**Kick-off: flush consumer unit for homes**

House builders and electricians who rewire homes need a consumer unit that is let into the wall. It splits one 230 V, 100 A supply among ten circuits. The householder must reach the switches without a tool, and must not reach a wire without one.

**Volume:** 50,000 a year.

**Devices, bought complete:** ten one-module breakers and a six-module incomer (main switch with 30 mA RCD and test button). They follow DIN 43880: 18 mm modules, 83 mm high, with a 45 mm nose whose face is 64 mm in front of the rail. The rail is 35 x 7.5 mm to EN 60715.

**Size and mass**
- Front: at most 450 x 310 mm, standing at most 30 mm off the wall when shut.
- Wall pocket: at most 110 mm deep, with the box up to 5 mm behind the plaster.
- The front hides a hole cut 5 mm oversize all round.
- At most 6 kg with devices.

**Wiring**
- At least 60 mm between the devices and the box's ends.
- Entries at top and bottom, each for six M20 glands and one M32, and some from behind, all opened without drilling.
- Earth and neutral terminals for ten circuits, the box's bond, water and gas.

**Lid**
- Shuts with a push of at most 15 N.
- Opens at least 80 degrees and stays there; 2 to 15 N at its edge starts it shutting.
- Reaches at most 320 mm from the wall, and never swings past the sides or below the front. Halls are narrow, and shelves sit underneath.

**Safety**
- Indoors, dry, IP30.
- Bare live metal at least 3 mm from earthed metal.
- Plastics must self-extinguish.
- A 50 N pull at any edge of the front leaves live parts covered.
- The front's fixings can't be dropped.

**Our shop:** sheet metal and plastic moulding. Moulds are two-plate, and side cores can only enter from outside the part.

**Design reasoning**

**What the devices and the wall fix**

Sixteen modules make 16 x 18 = 288 mm. The handles swing to 15 mm in front of the noses, so the lid must clear that. A 50 N pull at the top edge levers the front about its bottom edge. With screws at mid height they share 50 x 275/137.5 = 100 N, and a pull at a corner puts nearly all of it on one screw.

**Main choices**

| Choice | Taken | Rejected, and why |
|---|---|---|
| Rows | one of 16 | two of 8: 2 x 83 + 3 x 60 = 346 mm high, over 310 |
| Front | floor sunk round the noses | flat: 11 mm to bury the hinge, 15 for the handles, 2 of clearance and a 3 mm lid make 31 mm, over 30 |
| Lid | hinged at the top | at the side: reaches 400 mm into the hall; at the bottom: hangs below the front |
| Front material | moulded, 0.9 kg | 1 mm steel: 0.25 m² weighs 2.0 kg and brings the unit to about 6.1 kg |
| Breaker feed | copper comb | wire loops: two wires in most terminals and ten more links to make |

**Depth, from the noses back**

The noses lie 4 mm behind the wall's face, which puts the rail's face at 68 mm. The rail takes 7.5 mm. Brackets 15.5 mm high leave room for 10 mm link cables behind the rail. With the 1 mm back the box is 92 mm deep, and fixing dimples add 2 mm.

The cover's face stands 14 mm off the wall. Its recess is 19 mm deep, so the floor lies 1 mm behind the nose faces. The slot is 289 x 45.8 mm. The noses measure 287.7 x 45 mm, so even with all the play on one side the gap is 1.3 mm.

**A front for a box that is never flush**

A spigot enters the box's mouth by 12 mm, or 9 mm over the left screw's bracket, with 0.6 mm of play at its closest. It closes the mouth and keeps the cover from sliding. Two M4 screws hold the cover. The left one threads into a bracket. The right one threads into a 50 mm pillar that also clamps the rail's right end, so that side needs no cover bracket. It lies in a well under a snap-in insert.

With the box 5 mm back, the left screw still fills its 2.9 mm nut and the right one engages 4.5 mm. Both screws are waisted to 2.8 mm behind an M4 thread and pass 3.6 mm holes. The thread is wound through once and then can't fall out.

**A lid that stays up and still latches**

The lid weighs about 0.42 kg with its centre 0.12 m from the hinge: 0.42 x 9.8 x 0.12 = 0.5 N m. Plain pins would let it fall. Four bought torque inserts of 0.2 N m give 0.8 N m, which holds it at any angle.

The latch is a bought push-push type, 236 mm below the axis. There the hinges drag with 0.8/0.236 = 3.4 N. The latch needs 10 N, so 13.4 N shuts the lid. Its spring ejects with 6 N, which beats the drag.

The lid's rim stands 3.5 mm off the cover, which gives 3.1 mm of travel at the latch. The latch bottoms at 2 mm of overtravel, so 1.1 mm is left for a warped lid.

The axis lies behind the cover's face, in pockets. Their eyes run sideways, where no side core can reach inside the cover. Each pocket is therefore a separate cup, screwed in from behind.

**Carrying 100 A**

The comb's fingers are 8 x 2 = 16 mm² and its spine 10 x 2 = 20 mm². The links are 16 mm². In PVC that carries only about 85 A even on an open wall, so they must become 25 mm², which still fits behind the rail. Whether fine-stranded cable of that size can turn back within the 32 mm between terminals and rear run, and its ferrule enter the bar's 7.5 mm main way, must still be tried. Each terminal bar is 10 x 15 mm brass with 14 small ways (13 are needed) and one main way. A moulded carrier holds both bars 25 mm off the earthed back.

**Pieces at 50,000 a year**

| Piece | Material | Process | What it asks |
|---|---|---|---|
| Back box, end plates, brackets | steel DC01, 1 mm, powder coated | progressive die, spot welds | one thickness, 1 mm bend radius, 10 mm laps, earth points and nut threads masked |
| Rail | galvanised DX51D | punched, roll formed | one section, holes clear of bends |
| Cover, lid, hinge cups | PC-ABS V0 | moulded | draft, thin ribs; side pins for the eyes of lid and cups |
| Bar carrier | PA6-GF30 V0 | moulded | cored from its foot |
| Inserts | PP V0 | moulded | a slide over each barb |
| Terminal bars | brass C360 | sawn, drilled, tapped | cross holes before threads |
| Comb | copper, 2 mm | blanked, tumbled | round corners |
| Comb shield | PC V0 | extruded, sawn | constant section |
| Striker | steel C10C, zinc plated | cold headed, rolled | short head |

Bought: devices, latch, torque inserts, pillar, end stops, clinch nuts and studs, screws, nuts, washers, earth lug and cable.

**Assembly**

1. Clinch the nuts into the brackets. Spot weld brackets and end plates to the box, deburr and round the edge of its mouth, and coat it.
2. Clinch in the studs, fit the earth lug with its lead and screw in the rail.
3. Screw the bars to the carrier and bolt it to its studs.
4. Clip on the incomer, then the breakers. Add end stops and pillar.
5. Push the shielded comb into the lower terminals, tighten, and connect links and earth lead.
6. Press the striker, the headed stud that the latch grips, into the lid. Snap latch and left insert into the cover. Join lid and cups with the torque inserts and screw the cups in from behind.
7. Test earth continuity and insulation, fit the front, drive its two screws and snap in the right insert.

**Against the brief**

- Access: met. A push frees the lid, which is then lifted by hand to reach the switches, and the cover over the wires comes off only with a screwdriver.
- Devices and rail: met, 16 modules on a 35 x 7.5 mm rail.
- Front size: met, 400 x 276 mm over the lid's stops, 26 mm off the wall.
- Pocket: met, 94 mm, or 99 mm with the box 5 mm back.
- Oversize hole: met. The cover passes the box by 11 mm at the sides and more above and below.
- Mass: met by estimate, 5.0 kg (steelwork 1.8, front 0.9, devices 1.6, bars, comb and carrier 0.4, cable and small parts 0.3).
- Wiring room: met, 74.5 mm below and 76.5 above. The carrier shares the upper space and leaves 41.5 mm to the devices.
- Entries: met, eight M20 and two M32 in each end, four oblong ones behind and a round one in each side. Their slugs are cut through and twist out on two tabs, without drilling. Those in the ends lie 29 and 37 mm behind the box's front edge, so that the gland nuts clear the spigot.
- Terminals: met, 14 ways and a main way on each bar.
- Shutting push: met at the ring that marks the latch, 13.4 N. Missed at the corners, where a push doesn't latch the lid. A second latch would take 2 x 10 + 3.4 = 23.4 N, so will the buyer accept the ring?
- Opening: met, 93 degrees, held by 1.6 times the lid's moment.
- Pull to lower the lid: missed. (0.8 - 0.5)/0.27 = 1.1 N starts it from open. Reaching 2 N needs 1.04 N m, which drags 4.4 N at the latch and leaves its 6 N spring too little margin. The hinges need a catch that grips only the open lid and brings the pull to about 4 N, so that the latch feels none of it.
- Lid's reach: met, 277 mm, within the sides and above the bottom edge.
- IP30: met by size, at most 1.3 mm round the noses and 2 mm at the bottom plate's open corners. The nick for a blade beside the right insert is wider, but ends in a well that the screw's head closes.
- Clearance: met. Outside the devices the closest pair is the two bars, 10 mm apart with a barrier between.
- Self-extinguishing plastics: met by grade, V0, for every moulded or extruded piece of ours, for the devices, the end stops and the latch. The usual latch has about 4 g of acetal, which burns and is hardly made in V0, so ours is ordered in PA6 V0, like the devices. Its forces in this plastic must still be measured.
- 50 N pull: to be tested. The estimate is 2.5 mm of lift at the top edge and 4 mm at a corner. A spigot 9 mm deep would cover only 4 mm with the box 5 mm back and leave that corner no margin. At 12 mm it keeps 12 - 5 - 4 = 3 mm. Over the left bracket, where it is 9 mm deep, a lift that grew evenly from the bottom edge would reach 4 x 179.5/275 = 2.6 mm and leave 9 - 5 - 2.6 = 1.4 mm. The model below lacks the 25 mm² links and the hinge catch. Both hold up its release, as do the comb's heating, the latch's forces and the buyer's answer on the ring.
- Fixings that can't be dropped: met, both screws stay in the cover. The insert over the right one does come off loose.
- Temperature rise at 100 A: missed with links of 16 mm², which carry about 85 A, and to be tested with 25 mm² once that cable has been tried. The comb's end finger, 16 mm² too, feeds all ten breakers. Its heating isn't shown and must be worked out before release, and the comb made thicker if it runs too hot.

Other weak spots:
- The lid's stops work on at most 5.5 mm of lever against 270 mm. With no wall behind it, the lid is estimated to yield from 34 N at its edge.
- The lugs' thick blends may leave sink marks.
- The middle rail screw lies under the breakers.
- The box's mouth has a plain sheet edge. Left as cut it could hurt hands, so it is deburred and rounded before coating.

design.py (build123d, millimetres) builds the pieces and their assembly, and ends with product, the parts list, where each made piece names the folder of its shop programs. Its other words: bodies: what moves as one, the first standing still; joins: how the copies of a body hold; joints: a tree, each at 0 in the pose drawn; holds_by: the pair that keeps a setting, or hand, or load; flexible: thin and springy; stops: copies that meet at the end of a range; followers: pushed along until they touch; cables: drawn only; order: each copy with the way it comes from, and how far; show: about six seconds of the product at work; stands: false if it is held, hung or bolted down; mounted: what a wall, door or bench holds; yearly: how many are made in a year; spec: the ratings, loads, sizes and flows of such a product. Part 1 of 2:

FILE: design.py
"""Flush consumer unit: one row of 16 modules in a steel box, behind a moulded cover and a lift-up lid."""
from math import cos, radians, sin, tan

from build123d import *

# Pieces are laid out on the wall: x to the right, y up, z out of the wall, from the middle of the cover.

# Cover and lid
WIDTH, HEIGHT, CORNER = 400, 275, 20
WALL, SKIRT, DRAFT = 2.5, 2, 1
RIM, FACE, STEP, PIP = 10, 14, 3.5, (5, 4)
RECESS_W, RECESS_H, RECESS_R, RECESS_DEPTH, RECESS_SLOPE = 326, 139, 14, 19, 25
SCREW_X, DIMPLE_D, DIMPLE_DEPTH = -177, 23, 3
LID_DEPTH, LID_GAP = 12, 3.5  # the gap leaves the latch its overtravel when the lid is warped
LID_EDGE = RIM + LID_GAP
LID_THICK, LID_THIN, HINGE_RIM = 3.75, 2.25, 3  # its wall at the hinges and at the free edge; the rim that meets the stops
SPOT_D, SPOT_W, SPOT_H = 24, 2, 0.5  # a ring on the lid marks where to press
RIB, RIB_X, RIB_Y = 1.5, (-165, -50, 50, 165), (-80, 0, 80)  # they bear on the box's edge

# Fixing of the cover: a captive screw in the dimple; a second one under the right insert
PLASTER = 6  # screws, spigot and collar still engage when the box lies so far behind the wall's face
SPIGOT_Z, SPIGOT_PLAY, COLLAR_Z, TAB_Z = -PLASTER - 6, 0.5, -PLASTER - 11, -PLASTER - 4
PILLAR_X, PILLAR_L, PILLAR_AF, WELL_D, WELL_Z = 157, 50, 8, 7.3, -9
WAIST_D, THREAD_L, COVER_SCREW_L, PILLAR_SCREW_L = 2.8, PLASTER + 4, 30, 25  # waisted to DIN 7964
BOSS_D, BOSS_BORE, WEB, WEB_HOLE = 9.5, 4.8, 2, 3.6  # the thread is wound once through the web, which then keeps the screw

# Hinges
HINGE_X, HINGE_Y, HINGE_Z = (-122, 122), HEIGHT / 2 - 5.5, 6.5
LUG_W, LUG_REACH, LUG_BLEND, KNUCKLE_R = 21, 7.5, 6, 4.5
CHEEKS, CHEEK = 4, 3.3  # two for each shaft
POCKET_W, POCKET_Y, POCKET_FLOOR = LUG_W + 0.4, HINGE_Y - 8.5, 1
BARREL_D, BARREL_L, SHAFT_D, SHAFT_L = 5, 6, 3, 10  # four torque inserts of 0.2 N m hold the lid's 0.5 N m
KNURL_BITE, CLIP_GRIP = 0.08, 0.04  # at the knurl's mean diameter, and in the barrel's clips
BARREL_X, SHAFT_HOLE = POCKET_W / 2 + 0.8, SHAFT_D + 0.3  # the shoulder that a barrel is pressed against
CUP_W, CUP_Y = 2 * (BARREL_X + BARREL_L), POCKET_Y - WALL
CUP_L, CUP_R, CUP_PLAY = 30, 4, 0.25  # the outline runs on past the cover's top edge
WING_W, WING_H, WING_Y = 11.5, 4.5, (CUP_Y - 1.5, HEIGHT / 2 - SKIRT - 0.05)  # the wings butt on the cover's skirt
CUP_SCREWS, CUP_SEAT, CUP_HEAD_D = [(s * (CUP_W / 2 + 4.5), 127) for s in (-1, 1)], 2.5, 6
TAPPING_D, TAPPING_PILOT, TAPPING_HOLE, CUP_SCREW_L = 2.9, 2.3, 3.2, 9.5
EAR_X, EAR_CORE_Y, EAR_CORE = (POCKET_W + CUP_W) / 4, POCKET_Y + 2, (2.8, 4.5)
STOP_H, STOP_W, LID_OPEN, LID_SHUT = 1.2, 12, -3, 90.48
BRACE_X, BRACE_L = (CUP_W / 2 + 1.2, CUP_W / 2 + WING_W - 1), (HEIGHT - RECESS_H) / 2 + 10

# Latch and striker
LATCH_Y, LATCH_W, LATCH_H, LATCH_L, LATCH_STROKE, OVERTRAVEL, SEAT = -104, 13, 9, 26, 4, 2, 1
STRIKER_Z, STRIKER_D, STRIKER_HEAD_D, STRIKER_HEAD_H, STRIKER_HEAD_R = 13, 3, 5.5, 1.5, 0.6
STRIKER_L, STRIKER_GRIP, STRIKER_LEAD, STRIKER_BITE = 10, 6.5, 0.3, 0.03  # its boss stays outside the latch's mouth
GROOVE_D, GROOVE_Z, GROOVE_W = 2.4, 7.5, 1
JAW_X, JAW_L, JAW_SPLAY = 4, 7, 15

# Green inserts
INSERT_L, INSERT_W, INSERT_H, INSERT_DOWN = 52, 11, 3.5, 9
INSERT_HOLE_X, INSERT_HOLE_L, INSERT_HOLE_W, LEG, BARB, BARB_RAMP = 18, 4, 6.5, 0.9, 0.5, 0.25
LEG_X, CATCH_Z = INSERT_HOLE_X + INSERT_HOLE_L / 2 - 0.05, -WALL

# Steel box
T, BEND_R = 1, 1
BOX_W, BOX_H, BOX_D = 376, 234, 92
LAP = 10  # wide enough for spot welds
BACK = T - BOX_D
SIDE_KNOCK = (-68, 22, 25.5)  # up from the middle, out from the back, diameter
SLIT, SLIT_R, SLUG_TAB = T, 0.4, 2  # the slugs are cut right through and twist out on two tabs
# For M20 and M32 glands: along, in from the front (their nuts clear the spigot, their cables the bars), diameter
END_KNOCKS = [(x, 29, 20.5) for x in range(-105, 106, 30)] + [(x, 37, 32.5) for x in (-150, 150)]
REAR_KNOCKS, REAR_KNOCK = [(x, y) for x in (-50, 130) for y in (-80, 60)], (50, 25)  # beside the links
FEET, FOOT_D, FOOT_H, FIXING_D = [(x, y) for x in (-168, 168) for y in (-92, 92)], 14, 2, 5.5
STUD_AT, M4, M5, M6 = (-155, 58), 4, 5, 6
CLINCH_D = 5.4  # for M4 self-clinching nuts
TAB_EDGE, TAB_L, TAB_LEG = 169, 80, 20

# Top-hat rail 35 x 7.5 to EN 60715
RAIL_W, RAIL_H, RAIL_CROWN, RAIL_R, RAIL_L, RAIL_Z, RAIL_SCREW_X, RAIL_HOLE = 35, 7.5, 27, 0.8, 334, -68, (-PILLAR_X, 0, PILLAR_X), 5
STAND_W, STAND_TOP, STAND_FOOT, STAND_H = 20, 30, 14, RAIL_Z - RAIL_H - BACK
PILLAR_Z = RAIL_Z - RAIL_H + T + PILLAR_L

# Modular devices to DIN 43880, measured from the face of the rail
MODULE, BREAKERS, BREAKER_ON = 18, 10, 6
ROW = MODULE * (BREAKERS + 2 + 4)
WAYS = [MODULE * (k + 0.5) - ROW / 2 for k in range(ROW // MODULE)]
RCD_X, SWITCH_X = WAYS[BREAKERS] + MODULE / 2, ROW / 2 - 2 * MODULE
NOSE_H, NOSE_Z = 45, 64  # the standard's nose sets the height of the cover's slot
SLOT_L, SLOT_H = ROW + 1, NOSE_H + 0.8
DEVICE_H, SHOULDER, HEEL, TERMINAL_Z, STRIP_L, END_STOP_W = 83, 44, 5.5, 21, 12, 8
CAGE_Y, CAGE_SCREW_L = DEVICE_H / 2 - 6, 16
PIVOT_Y, PIVOT_Z, DRUM_R, DRUM_W, STEM, THROW = -10, NOSE_Z - 3.5, 8.5, 9, 3.5, 34
BUTTON_D, BUTTON_TRAVEL = 13, 1.5

# Busbar and terminal bars
COMB_T, COMB_R, SPINE, FINGER_W, FINGER_L, FINGERS = 2, 1, 10, 8, 14, BREAKERS + 1
COMB_L = MODULE * (FINGERS - 1) + FINGER_W
SHIELD_L, SHIELD_WALL = COMB_L + 10, 1.2
BAR_L, BAR_W, BAR_H, BAR_HOLE, BAR_X, BAR_Y = 138, 10, 15, 3.4, 74, 92
BAR_WAYS, BAR_PITCH, WIRE_D, WIRE_Z = 14, 8, 5.5, 6  # ten circuits, the box's bond, water, gas and a spare
MAIN_X, MAIN_D = -56, 7.5  # the main way takes 25 mm2, or 16 mm2 in its ferrule, under an M6 screw
BAR_WAY_X = [MAIN_X + 10 + k * BAR_PITCH for k in range(BAR_WAYS)]
BAR_FIX_X = [4 - BAR_L / 2, BAR_L / 2 - 4]
TERMINAL_SCREW_L, ON_WIRE, RUN_DOWN = 12, 7.75, 3.73  # the tip's height on a wire, and on the floor of a spare way
MAIN_SCREW_L, MAIN_ON_WIRE, MAIN_RUN_DOWN = 16, 8.5, 3.04
CARRIER_L, CARRIER_W, CARRIER_H, CARRIER_WALL, CARRIER_STUD_X, CARRIER_FOOT = 296, 18, 25, 2, 155, 3
EARTH_LUG_T, EARTH_LUG_L, EARTH_LUG_R, WASHER_T = 1.1, 12, 3.35, 0.8

# Middle lines of the folded sections
BOX_LINE = [(s * (BOX_W - T) / 2, z) for s, z in ((-1, BOX_D), (-1, T / 2), (1, T / 2), (1, BOX_D))]
TAB_LINE = [(TAB_EDGE + SCREW_X, T / 2), (BOX_W / 2 - 1.5 * T + SCREW_X, T / 2), (BOX_W / 2 - 1.5 * T + SCREW_X, TAB_LEG)]
TOP_PLATE, BOTTOM_PLATE = (BOX_W + 2 * T, BOX_D + T), (BOX_W - 2 * T, BOX_D - T)

SIDES = (-1, 1)
UP = (Align.CENTER, Align.CENTER, Align.MIN)
DOWN = (Align.CENTER, Align.CENTER, Align.MAX)


def hat_line(crown, height, brim):
    half = [((crown - T) / 2, T / 2), ((crown - T) / 2, height - T / 2), (crown / 2 + brim, height - T / 2)]
    return [(-y, z) for y, z in half[::-1]] + half


RAIL_LINE = hat_line(RAIL_CROWN, RAIL_H, (RAIL_W - RAIL_CROWN) / 2)
STAND_LINE = hat_line(STAND_TOP, STAND_H, STAND_FOOT)


def pad(length, width, radius, z, height, taper=DRAFT, at=(0, 0)):
    """A drafted block with round corners that starts at z; a negative height points into the wall."""
    with BuildPart() as block:
        with BuildSketch(Plane(origin=(*at, z), x_dir=(1, 0, 0), z_dir=(0, 0, height))):
            RectangleRounded(length, width, radius) if radius else Rectangle(length, width)
        extrude(amount=abs(height), taper=taper)
    return block.part


def prism(points, length):
    """An outline in y and z, drawn out along x."""
    with BuildPart() as bar:
        with BuildSketch(Plane.YZ):
            Polygon(*points, align=None)
        extrude(amount=length / 2, both=True)
    return bar.part


def folded(line, length, radius=BEND_R):
    """Sheet folded about a middle line in y and z."""
    with BuildPart() as sheet:
        with BuildSketch(Plane.YZ):
            with BuildLine():
                FilletPolyline(*line, radius=radius + T / 2)
            trace(line_width=T)
        extrude(amount=length / 2, both=True)
    return sheet.part


def top_edges(part):
    return part.edges().group_by(Axis.Z)[-1]


# ---- Cover, lid and what they carry ----

def insert_place(side):
    """On an end wall of the recess: z out of the wall's face, x upright."""
    slope = radians(RECESS_SLOPE)
    origin = (side * (RECESS_W / 2 - INSERT_DOWN * tan(slope)), 0, FACE - INSERT_DOWN)
    return Plane(origin, x_dir=(0, side, 0), z_dir=(-side * cos(slope), 0, sin(slope))).location


INSERT_HOLES = [insert_place(side) * Pos(s * INSERT_HOLE_X, 0) for side in SIDES for s in SIDES]


def recess(under):
    grow = under / cos(radians(RECESS_SLOPE))
    tub = pad(RECESS_W + 2 * grow, RECESS_H + 2 * grow, RECESS_R + grow, FACE, -RECESS_DEPTH - under, RECESS_SLOPE)
    return tub.fillet(2.5 + under, tub.edges().group_by(Axis.Z)[0])


def cover_body(under):
    """All that lies behind the cover's face, or behind a surface so far under it."""
    side = min(under, SKIRT)
    with BuildPart() as body:
        add(pad(WIDTH - 2 * side, HEIGHT - 2 * side, CORNER - side, 0, RIM - side))
        if not under:
            fillet(top_edges(body), 1.5)
        inset = STEP + side
        add(pad(WIDTH - 2 * inset, HEIGHT - 2 * inset, CORNER - inset, RIM - side, FACE - under - RIM + side, 3))
        add(pad(RECESS_W + 20 + under, RECESS_H + 20 + under, 0, 0, -RECESS_DEPTH - under, 0))
        add(recess(under), mode=Mode.SUBTRACT)
        if not under:
            fillet(top_edges(body), 2)
        with Locations((SCREW_X, 0, FACE - under)):
            Cone(6, DIMPLE_D / 2, DIMPLE_DEPTH, align=DOWN, mode=Mode.SUBTRACT)
    return body.part


def lid_stop(x, width, height=STOP_H):
    """A pad on the top edge, under the rim of the open lid."""
    return pad(width, height + 1, 0, 0, HINGE_Z, 0.5, (x, (HEIGHT + height - 1) / 2))


def cup_outline(play):
    return pad(CUP_W + 2 * play, CUP_L + 2 * play, CUP_R + play, 0, FACE, 0.6, (0, CUP_Y + CUP_L / 2))


def sleeve(length, width, radius, z, to_z, at=(0, 0)):
    """A wall round an opening of these sizes, from z into the box."""
    return pad(length + 2 * RIB, width + 2 * RIB, radius + RIB, z, to_z - z, 0.5, at) - pad(length, width, radius, z, to_z - z, -0.5, at)


def well_wall():
    with BuildPart() as tube:
        with Locations((PILLAR_X, 0, WELL_Z - WEB)):
            Cone(WELL_D / 2 + WEB, WELL_D / 2 + WEB + 0.2, FACE - WALL - WELL_Z + WEB, align=UP)
    return tube.part


def wings(play):
    low, high = WING_Y
    return pad(CUP_W + 2 * (WING_W + play), high - low + 2 * play, 1, 0, WING_H, at=(0, (low + high) / 2))


def make_cover():
    inside, floor, shell = FACE - WALL, FACE - RECESS_DEPTH, cover_body(WALL / 2)
    with BuildPart() as cover:
        add(cover_body(0))
        add(cover_body(WALL), mode=Mode.SUBTRACT)
        # Device slot; its collar round the noses
        add(pad(SLOT_L, SLOT_H, 0.3, floor + 1, -WALL - 2, 0), mode=Mode.SUBTRACT)
        add(sleeve(SLOT_L, SLOT_H, 0.3, floor - WALL, COLLAR_Z))
        # A spigot closes the box's mouth all round and keeps the cover from sliding; ribs lie on the box's edge
        inset = 2 * (RIB + SPIGOT_PLAY)
        spigot = sleeve(BOTTOM_PLATE[0] - 2 * T - inset, BOX_H + BEND_R - T - inset, 1, inside, SPIGOT_Z, (0, (BEND_R + T) / 2))
        # It is cut back over the cover bracket
        add(spigot - pad(20, TAB_L + 4, 0, TAB_Z + 1, SPIGOT_Z - TAB_Z - 2, 0, (-BOX_W / 2, 0)))
        with Locations(*[(x, s * (BOX_H / 2 + 3)) for x in RIB_X for s in SIDES]):
            add(pad(RIB, 18, 0, inside, -inside, 0.5))
        with Locations(*[(s * BOX_W / 2, y) for y in RIB_Y for s in SIDES]):
            add(pad(14, RIB, 0, inside, -inside, 0.5))
        # Screw bosses
        # The right screw lies in a well under the insert; the well's mouth leaves a nick for a blade
        for x, foot, seat in ((SCREW_X, TAB_Z, FACE - DIMPLE_DEPTH), (PILLAR_X, PILLAR_Z, WELL_Z)):
            with Locations((x, 0, foot)):
                Cone(BOSS_D / 2, BOSS_D / 2 + 0.3, seat - foot - WEB / 2, align=UP)
                Cone(BOSS_BORE / 2 + 0.2, BOSS_BORE / 2, seat - foot - WEB, align=UP, mode=Mode.SUBTRACT)
        add(well_wall() - recess(WALL / 2))
        with Locations((PILLAR_X, 0, WELL_Z)):
            Cone(WELL_D / 2, WELL_D / 2 + 0.25, FACE - WELL_Z, align=UP, mode=Mode.SUBTRACT)
        with Locations((SCREW_X, 0), (PILLAR_X, 0)):
            Cylinder(WEB_HOLE / 2, 2 * FACE, mode=Mode.SUBTRACT)
        # Notches for the hinge cups, stops beside them, and the pip on the rim's step
        with Locations(*[(x, 0) for x in HINGE_X]):
            add(cup_outline(CUP_PLAY), mode=Mode.SUBTRACT)
            add([lid_stop(s * (CUP_W + STOP_W + 0.8) / 2, STOP_W) for s in SIDES])
        add(pad(*PIP, 0.8, RIM - SKIRT, SKIRT + 1, at=(0, (HEIGHT - PIP[1]) / 2 - 0.5)))
        # The cups' wings are screwed to bosses, and lie on braces that run to the recess
        for x in HINGE_X:
            add([(pad(RIB, BRACE_L, 0, inside, -inside, 0.5, (x + s * dx, (HEIGHT - BRACE_L) / 2)) & shell) - Pos(x, 0) * wings(0.5) for dx in BRACE_X for s in SIDES])
            add([pad(WING_W - 2, RIB, 0, inside, WING_H - inside, 0.5, (x + s * sum(BRACE_X) / 2, CUP_Y)) for s in SIDES])
            with Locations(*[(x + dx, y, WING_H) for dx, y in CUP_SCREWS]):
                Cone(3.1, 3.2, inside - WING_H, align=UP)
                Cylinder(TAPPING_PILOT / 2, CUP_SEAT + CUP_SCREW_L + 0.5 - WING_H, align=UP, mode=Mode.SUBTRACT)
        # Latch seat and insert windows
        add(pad(23, LATCH_H + 2.5, 4.5, FACE, -SEAT, 3, (3, LATCH_Y)), mode=Mode.SUBTRACT)
        with Locations((0, LATCH_Y, FACE)):
            Box(LATCH_W + 0.2, LATCH_H + 0.2, 3 * WALL, mode=Mode.SUBTRACT)
        with Locations(*INSERT_HOLES):
            Box(INSERT_HOLE_L, INSERT_HOLE_W, 2 * WALL + 0.2, mode=Mode.SUBTRACT)
    return cover.part


def barrel_seat(side):
    """The room for a torque insert, from the pocket out through one ear."""
    with BuildPart() as seat:
        Cylinder(SHAFT_HOLE / 2, BARREL_X, align=UP)
        with Locations((0, 0, BARREL_X)):
            Cylinder((BARREL_D - KNURL_BITE) / 2, 2 * CUP_W, align=UP)
    return Pos(0, HINGE_Y, HINGE_Z) * Rot(0, side * 90, 0) * seat.part


def make_hinge_cup():
    """The framed pocket for a lug, flush with the cover's face and rim. Lid and cups come off together, by four screws."""
    # A piece of its own, so that side pins can mould its eyes
    with BuildPart() as cup:
        add(cup_outline(0))
        add(cover_body(0), mode=Mode.INTERSECT)
        add(wings(0))
        add([lid_stop(s * EAR_X, BARREL_L) for s in SIDES])
        add(pad(POCKET_W + 0.4, CUP_L, 2.5, FACE, POCKET_FLOOR - FACE, at=(0, POCKET_Y + CUP_L / 2)), mode=Mode.SUBTRACT)
        add(pad(POCKET_W + 2.4, CUP_L + 2, 3.5, FACE, -1.2, 45, (0, POCKET_Y + CUP_L / 2)), mode=Mode.SUBTRACT)
        # The ears are cored from behind
        add([pad(*EAR_CORE, 0.8, 0, FACE - WALL, at=(s * EAR_X, EAR_CORE_Y)) for s in SIDES], mode=Mode.SUBTRACT)
        add([barrel_seat(s) for s in SIDES], mode=Mode.SUBTRACT)
        with Locations(*CUP_SCREWS):
            Cylinder(CUP_HEAD_D / 2, CUP_SEAT, align=UP, mode=Mode.SUBTRACT)
            Cylinder(TAPPING_HOLE / 2, WING_H, align=UP, mode=Mode.SUBTRACT)
    return cup.part


def lid_inside(y):
    """The height of the shut lid's inner face."""
    return LID_EDGE + LID_DEPTH - LID_THIN - (LID_THICK - LID_THIN) * (y / HEIGHT + 0.5)


def make_lug():
    """About the hinge's axis: a hood on four cheeks."""
    root, thick = lid_inside(POCKET_Y - 2) - HINGE_Z, LUG_REACH + KNUCKLE_R
    with BuildPart() as lug:
        with BuildSketch(Plane.YZ):
            Circle(KNUCKLE_R)
            Polygon((KNUCKLE_R, 0), (KNUCKLE_R + 0.15, root), (-LUG_REACH - 1, root), (-LUG_REACH - 1, 1.5), (-KNUCKLE_R / 2, -KNUCKLE_R * cos(radians(30))), align=None)
        extrude(amount=LUG_W, both=True)
        add(pad(LUG_W + 0.2, 2 * thick, 4, root, -root - KNUCKLE_R - 1, 0.6, (0, KNUCKLE_R)), mode=Mode.INTERSECT)
        # Blends into the lid's rim
        blend, rim = LUG_BLEND, HEIGHT / 2 - HINGE_RIM - HINGE_Y
        with BuildSketch(Plane.XY.offset(root)):
            with Locations((0, rim + 0.5 - blend / 2)):
                Rectangle(LUG_W + 2 * blend - 1, blend + 1)
            with Locations(*[(s * (LUG_W / 2 + blend), rim - blend) for s in SIDES]):
                Circle(blend, mode=Mode.SUBTRACT)
        extrude(amount=FACE + 0.8 - HINGE_Z - root)
        pitch = (LUG_W - CHEEK) / (CHEEKS - 1)
        with GridLocations(pitch, 0, CHEEKS - 1, 1):
            add(pad(pitch - CHEEK + 0.2, 2 * thick - 2 * SKIRT, 0.8, -KNUCKLE_R - 1, root + KNUCKLE_R + 1, 0.6, (0, KNUCKLE_R)), mode=Mode.SUBTRACT)
        Cylinder((SHAFT_D - KNURL_BITE) / 2, LUG_W + 1, rotation=(0, 90, 0), mode=Mode.SUBTRACT)
    return lug.part

def make_lid():
    """As it lies when shut."""
    with BuildPart() as lid:
        add(pad(WIDTH, HEIGHT, CORNER, LID_EDGE, LID_DEPTH))
        fillet(top_edges(lid), 2)
        slope = prism([(-HEIGHT, 0), (HEIGHT, 0), (HEIGHT, lid_inside(HEIGHT)), (-HEIGHT, lid_inside(-HEIGHT))], WIDTH)
        hollow = pad(WIDTH - 2 * SKIRT, HEIGHT - SKIRT - HINGE_RIM, CORNER - SKIRT, LID_EDGE, LID_DEPTH, at=(0, (SKIRT - HINGE_RIM) / 2)) & slope
        add(hollow.fillet(0.8, hollow.faces().sort_by(Axis.Z)[-1].edges()), mode=Mode.SUBTRACT)
        with Locations(*[(x, HINGE_Y, HINGE_Z) for x in HINGE_X]):
            add(make_lug())
        boss = STRIKER_Z + STRIKER_L - STRIKER_GRIP
        with Locations((0, LATCH_Y, boss)):
            Cone(3, 3.5, lid_inside(LATCH_Y) + 0.2 - boss, align=UP)
            Cylinder((STRIKER_D - STRIKER_BITE) / 2, STRIKER_GRIP, align=UP, mode=Mode.SUBTRACT)
        with Locations((0, LATCH_Y, LID_EDGE + LID_DEPTH)):
            Cone(SPOT_D / 2, SPOT_D / 2 - SPOT_H, SPOT_H, align=UP)
            Cone(SPOT_D / 2 - SPOT_W, SPOT_D / 2 - SPOT_W + SPOT_H, SPOT_H, align=UP, mode=Mode.SUBTRACT)
    return lid.part


def make_striker():
    """The shank is knurled and grooved where the lid's boss grips it."""
    with BuildPart() as striker:
        Cylinder(STRIKER_HEAD_D / 2, STRIKER_HEAD_H, align=DOWN)
        fillet(striker.edges().filter_by(GeomType.CIRCLE), STRIKER_HEAD_R)
        Cylinder(STRIKER_D / 2, STRIKER_L, align=UP)
        chamfer(top_edges(striker), STRIKER_LEAD)
        with BuildSketch(Plane.XZ):
            with Locations((GROOVE_D / 2, GROOVE_Z)):
                Rectangle(STRIKER_D, GROOVE_W, align=Align.MIN)
        revolve(axis=Axis.Z, mode=Mode.SUBTRACT)
    return striker.part

def make_insert():
    top = 1.5
    with BuildPart() as insert:
        add(pad(INSERT_L, INSERT_W, INSERT_W / 2 - 0.1, 0, INSERT_H, 3))
        fillet(top_edges(insert), 0.8)
        add(pad(INSERT_L - 2.4, INSERT_W - 2.4, INSERT_W / 2 - 1.3, 0, INSERT_H - top, 3), mode=Mode.SUBTRACT)
        add(pad(INSERT_L - 6, INSERT_W - 5, 2.9, INSERT_H, -0.6, 20), mode=Mode.SUBTRACT)
        # Snap legs, ramped both ways so that the insert can be prised out
        leg = prism([(LEG_X - LEG - 0.1, INSERT_H - top), (LEG_X - LEG, CATCH_Z - 2.2), (LEG_X - 0.1, CATCH_Z - 2.2), (LEG_X + BARB, CATCH_Z - 0.7),
                     (LEG_X + BARB, CATCH_Z - BARB_RAMP), (LEG_X, CATCH_Z), (LEG_X, 0), (LEG_X + BARB, 0), (LEG_X + BARB + 0.05, INSERT_H - top)], INSERT_W)
        with Locations(Rot(0, 0, 90), Rot(0, 0, -90)):
            add(leg & pad(INSERT_HOLE_W - 0.2, INSERT_L, 0, INSERT_H, -10))
    return insert.part


def make_latch():
    """Push-push latch, z = 0 at its mouth; its spring and heart-shaped track are inside."""
    with BuildPart() as latch:
        add(pad(LATCH_W + 3, LATCH_H + 1.5, 4.2, 0, -SEAT, 0))
        Box(LATCH_W, LATCH_H, LATCH_L, align=DOWN)
        barb = prism([(0, -WALL), (LATCH_W / 2 + 0.6, -WALL), (LATCH_W / 2, -WALL - 4), (0, -WALL - 4)], 4)
        with Locations(Rot(0, 0, 90), Rot(0, 0, -90)):
            add(barb)
        Box(2 * JAW_X + 2.6, LATCH_H - 2, 14.5, align=DOWN, mode=Mode.SUBTRACT)
        with Locations((0, 0, -14.5)):
            Box(4.2, 4.2, LATCH_L - 16, align=DOWN, mode=Mode.SUBTRACT)
    return latch.part


SLIDER_Z = STRIKER_Z - STRIKER_HEAD_H - FACE + LATCH_STROKE
JAW_ROOT = SLIDER_Z - 4


def make_latch_slider():
    with BuildPart() as slider:
        with Locations((0, 0, JAW_ROOT)):
            Box(2 * JAW_X + 2.4, LATCH_H - 2.2, 6, align=DOWN)
            Box(4, 4, 16, align=DOWN)
            Box(5, LATCH_H - 2.2, SLIDER_Z - JAW_ROOT, align=UP)
            with Locations(*[(s * JAW_X, 0, -0.4) for s in SIDES]):
                Cylinder(0.85, LATCH_H - 3, rotation=(90, 0, 0), mode=Mode.SUBTRACT)
    return slider.part


def make_latch_jaw():
    """About its knuckle. As the slider goes in, the latch's mouth closes the jaw behind the striker's head."""
    with BuildPart() as jaw:
        add(prism([(-0.5, 0), (0.5, 0), (0.5, JAW_L), (-2.5, JAW_L), (-2.5, JAW_L - 1), (-0.5, JAW_L - 1)], LATCH_H - 3.2))
        Cylinder(0.8, LATCH_H - 3.2, rotation=(0, 90, 0))
    return jaw.part


def make_hinge_barrel():
    """Torque insert: the splined barrel, whose friction clips grip the shaft. z = 0 at the end that the shaft leaves."""
    with BuildPart() as barrel:
        Cylinder(BARREL_D / 2, BARREL_L, align=DOWN)
        chamfer(top_edges(barrel), 0.3)
        Cylinder((SHAFT_D - CLIP_GRIP) / 2, BARREL_L - 1, align=DOWN, mode=Mode.SUBTRACT)
    return barrel.part


def make_hinge_shaft():
    """Torque insert: the knurled shaft."""
    with BuildPart() as shaft:
        Cylinder(SHAFT_D / 2, SHAFT_L, align=UP)
        Cylinder(SHAFT_D / 2, BARREL_L - 1.1, align=DOWN)
        chamfer(top_edges(shaft), 0.3)
    return shaft.part


# ---- Steel box ----

def slits(length, width):
    """The cut round a round or oblong slug."""
    with BuildPart() as cut:
        with BuildSketch() as outline:
            for inset, mode in ((0, Mode.ADD), (2 * SLIT, Mode.SUBTRACT)):
                SlotOverall(length - inset, width - inset, mode=mode) if length > width else Circle((width - inset) / 2, mode=mode)
            Rectangle(SLUG_TAB, 2 * width, mode=Mode.SUBTRACT)
            fillet(outline.vertices().filter_by_position(Axis.X, -SLUG_TAB, SLUG_TAB), SLIT_R)
        extrude(amount=T)
    return cut.part


def make_back_box():
    up, out, d = SIDE_KNOCK
    with BuildPart() as box:
        add(folded(BOX_LINE, BOX_H), rotation=(0, 0, 90))
        with Locations(*[Pos(s * BOX_W / 2, up, out) * Rot(0, -s * 90, 0) for s in SIDES]):
            add(slits(d, d), mode=Mode.SUBTRACT)
        with Locations(*REAR_KNOCKS):
            add(slits(*REAR_KNOCK), mode=Mode.SUBTRACT)
        with Locations(*FEET):
            Cone(FOOT_D / 2, FOOT_D / 2 + FOOT_H, FOOT_H, align=DOWN)
            with Locations((0, 0, T)):
                Cone(FOOT_D / 2, FOOT_D / 2 + FOOT_H, FOOT_H, align=DOWN, mode=Mode.SUBTRACT)
            Cylinder(FIXING_D / 2, 4 * FOOT_H, mode=Mode.SUBTRACT)
        with BuildSketch():
            with Locations(STUD_AT):
                Circle(M5 / 2)
            with Locations(*[(s * CARRIER_STUD_X, BAR_Y) for s in SIDES]):
                Circle(M4 / 2)
        extrude(amount=T, mode=Mode.SUBTRACT)
    return box.part


def plate_line(length):
    return [(s * (length - T) / 2, z) for s, z in ((-1, LAP), (-1, T / 2), (1, T / 2), (1, LAP))]


def end_plate(length, depth):
    """Front edge at y = 0, with a lap folded up at each end and at the back."""
    corner = BEND_R + T
    with BuildPart() as plate:
        with Locations(Pos(0, (depth - corner) / 2) * Rot(0, 0, 90)):
            add(folded(plate_line(length), depth - corner))
        add(folded([(0, T / 2), (depth - T / 2, T / 2), (depth - T / 2, LAP)], length - 2 * corner))
        add([Pos(x, y) * slits(d, d) for x, y, d in END_KNOCKS], mode=Mode.SUBTRACT)
    return plate.part


def make_top_plate():
    return end_plate(*TOP_PLATE)


def make_bottom_plate():
    return end_plate(*BOTTOM_PLATE)


def make_cover_bracket():
    """It takes the cover's left screw, below the spigot."""
    with BuildPart() as bracket:
        add(folded(TAB_LINE, TAB_L))
        Cylinder(CLINCH_D / 2, 3 * T, mode=Mode.SUBTRACT)
    return bracket.part


def make_rail_bracket():
    with BuildPart() as bracket:
        add(folded(STAND_LINE, STAND_W))
        Cylinder(CLINCH_D / 2, 3 * T, mode=Mode.SUBTRACT)
    return bracket.part


def make_rail():
    with BuildPart() as rail:
        add(folded(RAIL_LINE, RAIL_L, RAIL_R))
        with Locations(*[(x, 0) for x in RAIL_SCREW_X]):
            Cylinder(RAIL_HOLE / 2, 3 * T, mode=Mode.SUBTRACT)
    return rail.part


# ---- Conductors and their insulation ----

def make_busbar():
    with BuildPart() as comb:
        with BuildSketch() as outline:
            Rectangle(COMB_L, SPINE, align=(Align.CENTER, Align.MAX))
            with GridLocations(MODULE, 0, FINGERS, 1):
                Rectangle(FINGER_W, FINGER_L, align=(Align.CENTER, Align.MIN))
            fillet(outline.vertices(), COMB_R)
        extrude(amount=COMB_T)
    return comb.part


# A channel whose lips pinch the busbar's spine
SHIELD_HALF = [(-SPINE - SHIELD_WALL, -SHIELD_WALL - 0.3), (1.5, -SHIELD_WALL - 0.3), (1.5, -0.4), (-1, 0.2), (-2, 0.2), (-3, -0.3), (-SPINE, -0.3)]
SHIELD_SECTION = SHIELD_HALF + [(y, COMB_T - z) for y, z in SHIELD_HALF[::-1]]


def make_busbar_shield():
    return prism(SHIELD_SECTION, SHIELD_L)


def make_terminal_bar():
    with BuildPart() as bar:
        Box(BAR_L, BAR_W, BAR_H, align=UP)
        for ways, wire, tap in (([MAIN_X], MAIN_D, M6), (BAR_WAY_X, WIRE_D, M4)):
            with Locations(*[(x, 0, WIRE_Z) for x in ways]):
                Cylinder(wire / 2, BAR_W, rotation=(90, 0, 0), mode=Mode.SUBTRACT)
                Cylinder(tap / 2, BAR_H, align=UP, mode=Mode.SUBTRACT)
        with Locations(*[(x, 0) for x in BAR_FIX_X]):
            Cylinder(BAR_HOLE / 2, BAR_H, align=UP, mode=Mode.SUBTRACT)
    return bar.part


BAR_FIXINGS = [s * BAR_X + x for s in SIDES for x in BAR_FIX_X]


def make_bar_carrier():
    deck = CARRIER_H - CARRIER_WALL
    with BuildPart() as carrier:
        add(pad(CARRIER_L, CARRIER_W, 3, 0, CARRIER_H))
        add(pad(2 * CARRIER_STUD_X + 14, CARRIER_W - 4, 6, 0, CARRIER_WALL))
        add(pad(CARRIER_L - 2 * CARRIER_WALL, CARRIER_W - 2 * CARRIER_WALL, 1, 0, deck), mode=Mode.SUBTRACT)
        # Barriers between and beside the bars
        with Locations(*[(x, 0) for x in (-2 * BAR_X + 2.5, 0, 2 * BAR_X - 2.5)]):
            add(pad(CARRIER_WALL, CARRIER_W - 4, 0, CARRIER_H, BAR_H + 4))
        with Locations(*[(x, 0, deck) for x in BAR_FIXINGS]):
            Cone(3, 3.2, 8, align=DOWN)
            Cylinder(1.25, 20, mode=Mode.SUBTRACT)
        with Locations(*[(s * CARRIER_STUD_X, 0) for s in SIDES]):
            Cone(5.5, 5.4, CARRIER_FOOT, align=UP)
            Cone(2.6, 2.5, CARRIER_FOOT, align=UP, mode=Mode.SUBTRACT)
    return carrier.part


# ---- Bought devices: z = 0 on the face of the rail ----

def rail_foot(width, height, front):
    """A block with a hook over the rail's upper lip and a sprung clip behind the lower one."""
    top, lip = height / 2, RAIL_W / 2
    return prism([(top, -HEEL), (top, front), (-top, front), (-top, -HEEL), (-lip - 1.5, -HEEL), (-lip + 0.6, -T - 0.5), (-lip + 0.6, -T - 0.05),
                  (-lip - 0.1, -T - 0.05), (-lip - 0.1, 0), (lip, 0), (lip, -T), (lip - 1.5, -T - 0.5), (lip + 1, -HEEL)], width)


def cross_recess(d):
    """Cut from a screw's head whose top lies at the present locations."""
    for length, width in ((0.55 * d, 0.13 * d), (0.13 * d, 0.55 * d)):
        Box(length, width, 0.25 * d, align=DOWN, mode=Mode.SUBTRACT)


def device(modules, poles, toggles, windows, on_comb):
    """The case, with a cage terminal above and below each pole; the lower cage at on_comb is shut on the busbar."""
    width = modules * MODULE
    with BuildPart() as case:
        add(rail_foot(width, DEVICE_H, SHOULDER))
        add(prism([(-NOSE_H / 2, SHOULDER), (NOSE_H / 2, SHOULDER), (NOSE_H / 2, NOSE_Z + 0.6), (0.6, NOSE_Z + 0.6), (0, NOSE_Z), (-NOSE_H / 2, NOSE_Z)], width - 0.3))
        for x in poles:
            for s in SIDES:
                with Locations((x, s * DEVICE_H / 2, TERMINAL_Z)):
                    Box(FINGER_W + 1, 2 * STRIP_L, COMB_T if (x, s) == (on_comb, -1) else FINGER_W, align=DOWN, mode=Mode.SUBTRACT)
                with Locations((x, s * CAGE_Y, SHOULDER)):
                    Cylinder(3.6, 8, align=DOWN, mode=Mode.SUBTRACT)
                    Cylinder(2.5, SHOULDER - TERMINAL_Z, align=DOWN, mode=Mode.SUBTRACT)
        for x, y, length, height in windows:
            with Locations((x, y, NOSE_Z)):
                Box(length, height, 5, mode=Mode.SUBTRACT)
        if toggles:
            # Room for the toggle; its tail stops on the slanted faces
            apex, spread = STEM / 2 / sin(radians(THROW)), 16 * tan(radians(THROW))
            with Locations(*[(x, PIVOT_Y, PIVOT_Z) for x in toggles]):
                Cylinder(DRUM_R + 0.4, DRUM_W + 0.8, rotation=(0, 90, 0), mode=Mode.SUBTRACT)
                add(prism([(0, apex), (-spread, apex - 16), (spread, apex - 16)], DRUM_W + 0.8), mode=Mode.SUBTRACT)
            with Locations((sum(toggles) / len(toggles), PIVOT_Y, PIVOT_Z)):
                Cylinder(1.55, len(toggles) * MODULE - 3.8, rotation=(0, 90, 0), mode=Mode.SUBTRACT)
    return case.part


def toggle(poles):
    with BuildPart() as lever:
        Cylinder(1.5, poles * MODULE - 4, rotation=(0, 90, 0))
        with GridLocations(MODULE, 0, poles, 1):
            Cylinder(DRUM_R, DRUM_W, rotation=(0, 90, 0))
            with Locations((0, 0, 2)):
                Box(DRUM_W, STEM, 27)
    return lever.part


def grip(poles):
    """The cap on the toggle's stem, which also ties the poles together."""
    with BuildPart() as cap:
        with Locations((0, 0, 12)):
            Box(poles * MODULE - 1.5, 6, 6.5, align=UP)
        fillet(cap.edges(), 1.2)
        add(toggle(poles), mode=Mode.SUBTRACT)
    return cap.part


def make_breaker():
    return device(1, [0], [0], [(0, 3, 6, 2.5)], 0)


def make_breaker_toggle():
    return toggle(1)


def make_breaker_grip():
    return grip(1)


def make_rcd():
    """The residual current block of the main switch: inside, its release unlatches the switch, whose handle resets both."""
    pole = MODULE / 2
    with BuildPart() as rcd:
        add(device(2, [-pole, pole], [], [(pole, 3, 6, 2.5), (pole, 16, 9, 4)], -pole))
        with Locations((-pole, PIVOT_Y, NOSE_Z)):
            Box(7, 10, 0.8, mode=Mode.SUBTRACT)
        with Locations((pole, PIVOT_Y, NOSE_Z)):
            Cylinder(BUTTON_D / 2 + 0.2, 2, align=DOWN, mode=Mode.SUBTRACT)
            with Locations((0, 0, -2)):
                Cylinder(BUTTON_D / 2 + 1.2, 4 + BUTTON_TRAVEL, align=DOWN, mode=Mode.SUBTRACT)
    return rcd.part


def make_rcd_button():
    with BuildPart() as button:
        Cylinder(BUTTON_D / 2, 8)
        fillet(top_edges(button), 2)
        with Locations((0, 0, -2)):
            Cylinder(BUTTON_D / 2 + 1, 4, align=DOWN)
    return button.part


def make_main_switch():
    poles = [-1.5 * MODULE, -0.5 * MODULE]
    with BuildPart() as switch:
        add(device(4, poles, poles, [(poles[1], 3, 6, 2.5), (19, 12, 4.5, 5), (31, 3, 3, 2.5)], None))
        # The seam between switch and indicator, and the supply lamp
        with Locations((0, 0, NOSE_Z)):
            Box(0.3, NOSE_H, 2, mode=Mode.SUBTRACT)
        with Locations((16, -4, NOSE_Z)):
            Cylinder(2.5, 2, mode=Mode.SUBTRACT)
    return switch.part


def make_switch_toggle():
    return toggle(2)


def make_switch_grip():
    return grip(2)


def make_end_stop():
    with BuildPart() as stop:
        add(rail_foot(END_STOP_W, NOSE_H, SHOULDER - 10))
        with Locations((0, 0, SHOULDER - 10)):
            Cylinder(2.75, 4, align=DOWN, mode=Mode.SUBTRACT)
            with Locations((0, 0, -4)):
                cross_recess(5.5)
    return stop.part


# ---- Standard parts ----

def pan_screw(d, length, head_d, head_h):
    with BuildPart() as screw:
        Cylinder(head_d / 2, head_h, align=UP)
        fillet(top_edges(screw), 0.55 * head_h)
        Cylinder(d / 2, length, align=DOWN)
        chamfer(screw.edges().group_by(Axis.Z)[0], 0.12 * d)
        with Locations((0, 0, head_h)):
            cross_recess(head_d)
    return screw.part


def captive_screw(length, head_d, head_h):
    with BuildPart() as screw:
        add(pan_screw(M4, length, head_d, head_h))
        with Locations((0, 0, THREAD_L - length)):
            add(ring(head_d, WAIST_D, length - THREAD_L), mode=Mode.SUBTRACT)
    return screw.part


def make_cover_screw():
    return captive_screw(COVER_SCREW_L, 8, 3.1)


def make_pillar_screw():
    return captive_screw(PILLAR_SCREW_L, 7, 2.6)


def make_rail_screw():
    return pan_screw(M4, 6, 8, 3.1)


def make_terminal_screw():
    return pan_screw(M4, TERMINAL_SCREW_L, 7, 2.6)


def make_main_screw():
    return pan_screw(M6, MAIN_SCREW_L, 10, 3.9)


def make_cage_screw():
    return pan_screw(M5, CAGE_SCREW_L, 6.8, 3)


def make_bar_screw():
    return pan_screw(TAPPING_D, 22, 5.5, 2.4)


def make_cup_screw():
    return pan_screw(TAPPING_D, CUP_SCREW_L, 5.5, 2.4)


def stud(d):
    with BuildPart() as pin:
        Cylinder(d / 2, 12, align=UP)
        chamfer(top_edges(pin), 0.12 * d)
    return pin.part


def ring(outside, bore, height):
    with BuildPart() as tube:
        Cylinder(outside / 2, height, align=UP)
        Cylinder(bore / 2, height, align=UP, mode=Mode.SUBTRACT)
    return tube.part


def nut(d, across_flats, height):
    with BuildPart() as hexagon:
        with BuildSketch():
            RegularPolygon(across_flats / 2, 6, major_radius=False)
            Circle(d / 2, mode=Mode.SUBTRACT)
        extrude(amount=height)
    return hexagon.part


def make_clinch_nut():
    with BuildPart() as clinch:
        add(ring(7.9, M4, 2))
        with Locations((0, 0, -0.9)):
            add(ring(CLINCH_D, M4, 0.9))
    return clinch.part


def make_pillar():
    """It clamps the rail's right end and takes the cover's right screw."""
    with BuildPart() as pillar:
        add(nut(M4, PILLAR_AF, PILLAR_L))
        Cylinder(M4 / 2, PILLAR_L - THREAD_L - 2, align=UP)
        Cylinder(M4 / 2, 8, align=DOWN)
    return pillar.part


def make_carrier_stud():
    return stud(M4)


def make_carrier_washer():
    return ring(9, 4.3, WASHER_T)


def make_carrier_nut():
    return nut(M4, 7, 5)


def make_earth_stud():
    return stud(M5)


def make_earth_lug():
    with BuildPart() as lug:
        with BuildSketch():
            Circle(5)
            Rectangle(10, 5, align=(Align.MIN, Align.CENTER))
            Circle(2.65, mode=Mode.SUBTRACT)
        extrude(amount=EARTH_LUG_T)
        with Locations((EARTH_LUG_L, 0, EARTH_LUG_R)):
            Cylinder(EARTH_LUG_R, 8, rotation=(0, 90, 0))
            Cylinder(EARTH_LUG_R - EARTH_LUG_T, 8, rotation=(0, 90, 0), mode=Mode.SUBTRACT)
    return lug.part


def make_earth_washer():
    with BuildPart() as washer:
        add(ring(10, 5.3, WASHER_T))
        with PolarLocations(5, 11):
            Box(2.4, 0.8, 2, mode=Mode.SUBTRACT)
    return washer.part


def make_earth_nut():
    return nut(M5, 8, 4.7)


# ---- Assembly ----

ON_WALL = Pos(0, 0, HEIGHT / 2) * Rot(90, 0, 0)
LIFTED = ON_WALL * Pos(0, HINGE_Y, HINGE_Z) * Rot(-90, 0, 0) * Pos(0, -HINGE_Y, -HINGE_Z)
BAR_Z = BACK + CARRIER_H
COMB_AT = (WAYS[0] + (COMB_L - FINGER_W) / 2, STRIP_L - DEVICE_H / 2 - FINGER_L, RAIL_Z + TERMINAL_Z - COMB_T)
NUMBERS, POLES = range(1, BREAKERS + 1), BREAKERS + 4
BOND_X, NEUTRAL_X = BAR_WAY_X[0] - BAR_X, MAIN_X + BAR_X
SCREW_TIPS = [(x, ON_WIRE if x == BOND_X else RUN_DOWN) for x in [s * BAR_X + way for s in SIDES for way in BAR_WAY_X]]
MAIN_TIPS = [(MAIN_X - BAR_X, MAIN_RUN_DOWN), (NEUTRAL_X, MAIN_ON_WIRE)]

def wall(x, y, z):
    return ON_WALL * Pos(x, y, z)


def point(x, y, z):
    return list(wall(x, y, z).position)


def jaw_root(side):
    return side * JAW_X, LATCH_Y, FACE + JAW_ROOT - 0.4


def handle(x, on=False):
    return wall(x, PIVOT_Y, RAIL_Z + PIVOT_Z) * Rot(-THROW if on else THROW, 0, 0)


if __name__ == "__main__":
    breaker, breaker_toggle, breaker_grip = make_breaker(), make_breaker_toggle(), make_breaker_grip()
    rail_bracket, terminal_bar, insert, main_screw, cup_screw = make_rail_bracket(), make_terminal_bar(), make_insert(), make_main_screw(), make_cup_screw()
    rail_screw, terminal_screw, bar_screw, cage_screw = make_rail_screw(), make_terminal_screw(), make_bar_screw(), make_cage_screw()
    clinch_nut, carrier_stud, carrier_washer, carrier_nut = make_clinch_nut(), make_carrier_stud(), make_carrier_washer(), make_carrier_nut()
    end_stop, jaw, hinge_cup, barrel, shaft = make_end_stop(), make_latch_jaw(), make_hinge_cup(), make_hinge_barrel(), make_hinge_shaft()
    stands = [wall(x, 0, RAIL_Z - RAIL_H) * Rot(180, 0, 0) for x in RAIL_SCREW_X]
    tab = wall(SCREW_X, 0, TAB_Z) * Rot(0, 0, -90) * Rot(180, 0, 0)
    eyes = [wall(x + s * BARREL_X, HINGE_Y, HINGE_Z) * Rot(0, -s * 90, 0) for x in HINGE_X for s in SIDES]
    assembly = Compound(children=[
        wall(0, 0, -BOX_D) * make_back_box(),  # Back box-1
        wall(0, BOX_H / 2 + T + BEND_R, 0) * Rot(90, 0, 0) * Rot(0, 0, 180) * make_top_plate(),  # Top plate-1
        wall(0, -BOX_H / 2, 0) * Rot(-90, 0, 0) * make_bottom_plate(),  # Bottom plate-1
        tab * make_cover_bracket(),  # Cover bracket-1
        *[place * rail_bracket for place in stands],  # Rail bracket
        *[place * Pos(0, 0, T) * clinch_nut for place in [*stands, tab]],  # Clinch nut
        wall(0, 0, RAIL_Z - RAIL_H) * make_rail(),  # Rail-1
        *[wall(x, 0, RAIL_Z - RAIL_H + T) * rail_screw for x in RAIL_SCREW_X[:-1]],  # Rail screw

        wall(PILLAR_X, 0, PILLAR_Z - PILLAR_L) * Rot(0, 0, 30) * make_pillar(),  # Pillar-1
        wall(0, BAR_Y, BACK) * make_bar_carrier(),  # Bar carrier-1
        *[wall(s * CARRIER_STUD_X, BAR_Y, -BOX_D) * carrier_stud for s in SIDES],  # Carrier stud
        *[wall(s * CARRIER_STUD_X, BAR_Y, BACK + CARRIER_FOOT) * carrier_washer for s in SIDES],  # Carrier washer
        *[wall(s * CARRIER_STUD_X, BAR_Y, BACK + CARRIER_FOOT + WASHER_T) * carrier_nut for s in SIDES],  # Carrier nut
        wall(-BAR_X, BAR_Y, BAR_Z) * terminal_bar,  # Earth bar-1
        wall(BAR_X, BAR_Y, BAR_Z) * terminal_bar,  # Neutral bar-1
        *[wall(x, BAR_Y, BAR_Z + BAR_H) * bar_screw for x in BAR_FIXINGS],  # Bar screw
        *[wall(x, BAR_Y, BAR_Z + tip + TERMINAL_SCREW_L) * terminal_screw for x, tip in SCREW_TIPS],  # Terminal screw
        *[wall(x, BAR_Y, BAR_Z + tip + MAIN_SCREW_L) * main_screw for x, tip in MAIN_TIPS],  # Main screw
        wall(*STUD_AT, -BOX_D) * make_earth_stud(),  # Earth stud-1
        wall(*STUD_AT, BACK) * make_earth_washer(),  # Earth washer-1
        wall(*STUD_AT, BACK + WASHER_T) * Rot(0, 0, -45) * make_earth_lug(),  # Earth lug-1
        wall(*STUD_AT, BACK + EARTH_LUG_T + WASHER_T) * make_earth_nut(),  # Earth nut-1
        *[wall(WAYS[n - 1], 0, RAIL_Z) * breaker for n in NUMBERS],  # Breaker
        *[handle(WAYS[n - 1], n == BREAKER_ON) * breaker_toggle for n in NUMBERS],  # Breaker toggle
        *[handle(WAYS[n - 1], n == BREAKER_ON) * breaker_grip for n in NUMBERS],  # Breaker grip
        wall(RCD_X, 0, RAIL_Z) * make_rcd(),  # RCD-1
        wall(RCD_X + MODULE / 2, PIVOT_Y, RAIL_Z + NOSE_Z) * make_rcd_button(),  # RCD button-1
        wall(SWITCH_X, 0, RAIL_Z) * make_main_switch(),  # Main switch-1
        handle(SWITCH_X - MODULE) * make_switch_toggle(),  # Switch toggle-1
        handle(SWITCH_X - MODULE) * make_switch_grip(),  # Switch grip-1
        *[wall(s * (ROW + END_STOP_W) / 2, 0, RAIL_Z) * end_stop for s in SIDES],  # End stop
        wall(*COMB_AT) * make_busbar(),  # Busbar-1
        wall(*COMB_AT) * make_busbar_shield(),  # Busbar shield-1
        *[wall(x, s * CAGE_Y, RAIL_Z + TERMINAL_Z + CAGE_SCREW_L) * cage_screw for x in WAYS[:POLES] for s in SIDES],  # Cage screw
        ON_WALL * make_cover(),  # Cover-1
        *[wall(x, 0, 0) * hinge_cup for x in HINGE_X],  # Hinge cup
        *[wall(x + dx, y, CUP_SEAT) * Rot(180, 0, 0) * cup_screw for x in HINGE_X for dx, y in CUP_SCREWS],  # Cup screw
        wall(SCREW_X, 0, FACE - DIMPLE_DEPTH) * make_cover_screw(),  # Cover screw-1
        wall(PILLAR_X, 0, WELL_Z) * make_pillar_screw(),  # Pillar screw-1
        *[ON_WALL * insert_place(s) * insert for s in SIDES],  # Insert
        wall(0, LATCH_Y, FACE) * make_latch(),  # Latch-1
        wall(0, LATCH_Y, FACE) * make_latch_slider(),  # Latch slider-1
        *[wall(*jaw_root(s)) * Rot(0, 0, -s * 90) * Rot(-JAW_SPLAY, 0, 0) * jaw for s in SIDES],  # Latch jaw
        LIFTED * make_lid(),  # Lid-1
        LIFTED * Pos(0, LATCH_Y, STRIKER_Z) * make_striker(),  # Striker-1
        *[place * barrel for place in eyes],  # Hinge barrel
        *[place * shaft for place in eyes],  # Hinge shaft
    ])


def copies(name, count):
    return [f"{name}-{n}" for n in range(1, count + 1)]


def made(folder, material, finish):
    return {"folder": folder, "material": material, "finish": finish}


def bought(name, finish, material, grams):
    return {"bought": name, "finish": finish, "material": material, "grams": grams}


def thread(male, d, start, end, at=(0, 0)):
    return {"male": male, "d": d, "pitch": {M4: 0.7, M5: 0.8, M6: 1}[d], "from": [*at, start], "to": [*at, end]}


def bought_screw(name, d, length, threaded, grams, finish="zinc steel"):
    return bought(name, finish, "cold-heading steel C10C", grams) | {"threads": [thread(True, d, threaded - length, -length)]}


def cages(*poles):
    """The M5 threads of a device's terminals."""
    return {"threads": [thread(False, M5, SHOULDER - 8, TERMINAL_Z, (x, s * CAGE_Y)) for x in poles for s in SIDES]}


def put(*names, way=(0, -1, 0), travel=110):
    return {"put": list(names), "from": list(way), "travel": travel}


def clip_on(*names):
    """Hooked over the rail's upper lip, then swung home."""
    return {"put": list(names), "turn": {"at": point(0, RAIL_W / 2, RAIL_Z - T / 2), "axis": ACROSS, "angle": -12}, "path": [[0, 0, 3], [0, -110, 0]]}


def with_nut(bracket, n):
    """The nut is clinched in from behind before its bracket is welded."""
    return {"group": f"bracket {n}", "steps": [put(bracket), put(f"Clinch nut-{n}", way=INWARD, travel=20)]}, put(f"@bracket {n}")


def snap_in(n):
    return put(f"Insert-{n}", way=Plane(ON_WALL * insert_place(SIDES[n - 1])).z_dir, travel=60)


def lead(d, colour, *stations):
    return {"d": d, "finish": f"{colour} plastic", "through": [["frame", point(*at), way] for at, way in stations]}


def link(colour, start, loop_x, loop_y, *rest):
    """16 mm2, from a lower terminal, round behind the rail and up."""
    return lead(6.5, colour, ((start, -CAGE_Y, CAGE_Z), SINK), ((start, -DEVICE_H / 2 - 4, CAGE_Z), SINK), (((start + loop_x) / 2, loop_y, (CAGE_Z + BEHIND) / 2), INWARD),
                ((loop_x, -DEVICE_H / 2 - 4, BEHIND), RISE), ((loop_x, DEVICE_H / 2 + 2, BEHIND), RISE), *rest)


def into_rcd(loop_x, x):
    return ((((loop_x + x) / 2, 66, (CAGE_Z + BEHIND) / 2), OUTWARD), ((x, DEVICE_H / 2 + 4, CAGE_Z), SINK), ((x, CAGE_Y, CAGE_Z), SINK))


def into_bar(x):
    return (((x, BAR_Y - 14, BAR_Z + WIRE_Z), RISE), ((x, BAR_Y, BAR_Z + WIRE_Z), RISE))


ACROSS, OUTWARD, INWARD, RISE, SINK = [1, 0, 0], [0, -1, 0], [0, 1, 0], [0, 0, 1], [0, 0, -1]
CAGE_Z, BEHIND = RAIL_Z + TERMINAL_Z - FINGER_W / 2, BACK + STAND_H / 2
RCD_L, RCD_N, SWITCH_L, SWITCH_N = WAYS[BREAKERS:POLES]
LUG_BARREL = (STUD_AT[0] + EARTH_LUG_L * cos(radians(45)), STUD_AT[1] - EARTH_LUG_L * sin(radians(45)), BACK + WASHER_T + EARTH_LUG_R)
WHITE, CASE, BLACK, POWDER = "#dededc plastic", "#e8e8e6 plastic", "#1c1c1c plastic", "#d8d8d4 paint"
MCB = "miniature circuit breaker 1P C 230 V 6 kA, 6 to 32 A, DIN 43880"
INCOMER = "main switch 2P 230 V 100 A, trip-free, with its coupled 30 mA residual current block, test button and supply indicator, DIN 43880"
PUSH_LATCH = "push-push latch in PA6 V0, snap-in, 4 mm stroke, 10 N to latch, ejects with 6 N or more"  # the hinges drag with 3.4 N there
TORQUE_INSERT = "torque hinge insert 0.2 N m, splined barrel 5 x 6, knurled shaft 3 x 10"
DEVICES = copies("Breaker", BREAKERS) + ["RCD-1", "Main switch-1"]
HANDLES = [(f"breaker {n}", f"Breaker-{n}", f"Breaker toggle-{n}", f"Breaker grip-{n}", WAYS[n - 1], n == BREAKER_ON) for n in NUMBERS]
HANDLES += [("main switch", "Main switch-1", "Switch toggle-1", "Switch grip-1", SWITCH_X - MODULE, False)]
CLINCHED = [*copies("Rail bracket", 3), "Cover bracket-1"]
WELDED = ["Top plate-1", "Bottom plate-1", *CLINCHED]
EYES = [(n, cup, s) for n, (cup, s) in enumerate([(cup, s) for cup in copies("Hinge cup", 2) for s in SIDES], 1)]
JAWS = [("left jaw", "Latch jaw-1", -1), ("right jaw", "Latch jaw-2", 1)]

product = {
    "name": "Consumer unit, 16 modules, flush, with lift-up lid",
    "yearly": 50000,
    "pieces": {
        "Back box": made("back_box", "steel DC01", POWDER),
        "Top plate": made("top_plate", "steel DC01", POWDER),
        "Bottom plate": made("bottom_plate", "steel DC01", POWDER),
        "Cover bracket": made("cover_bracket", "steel DC01", POWDER),
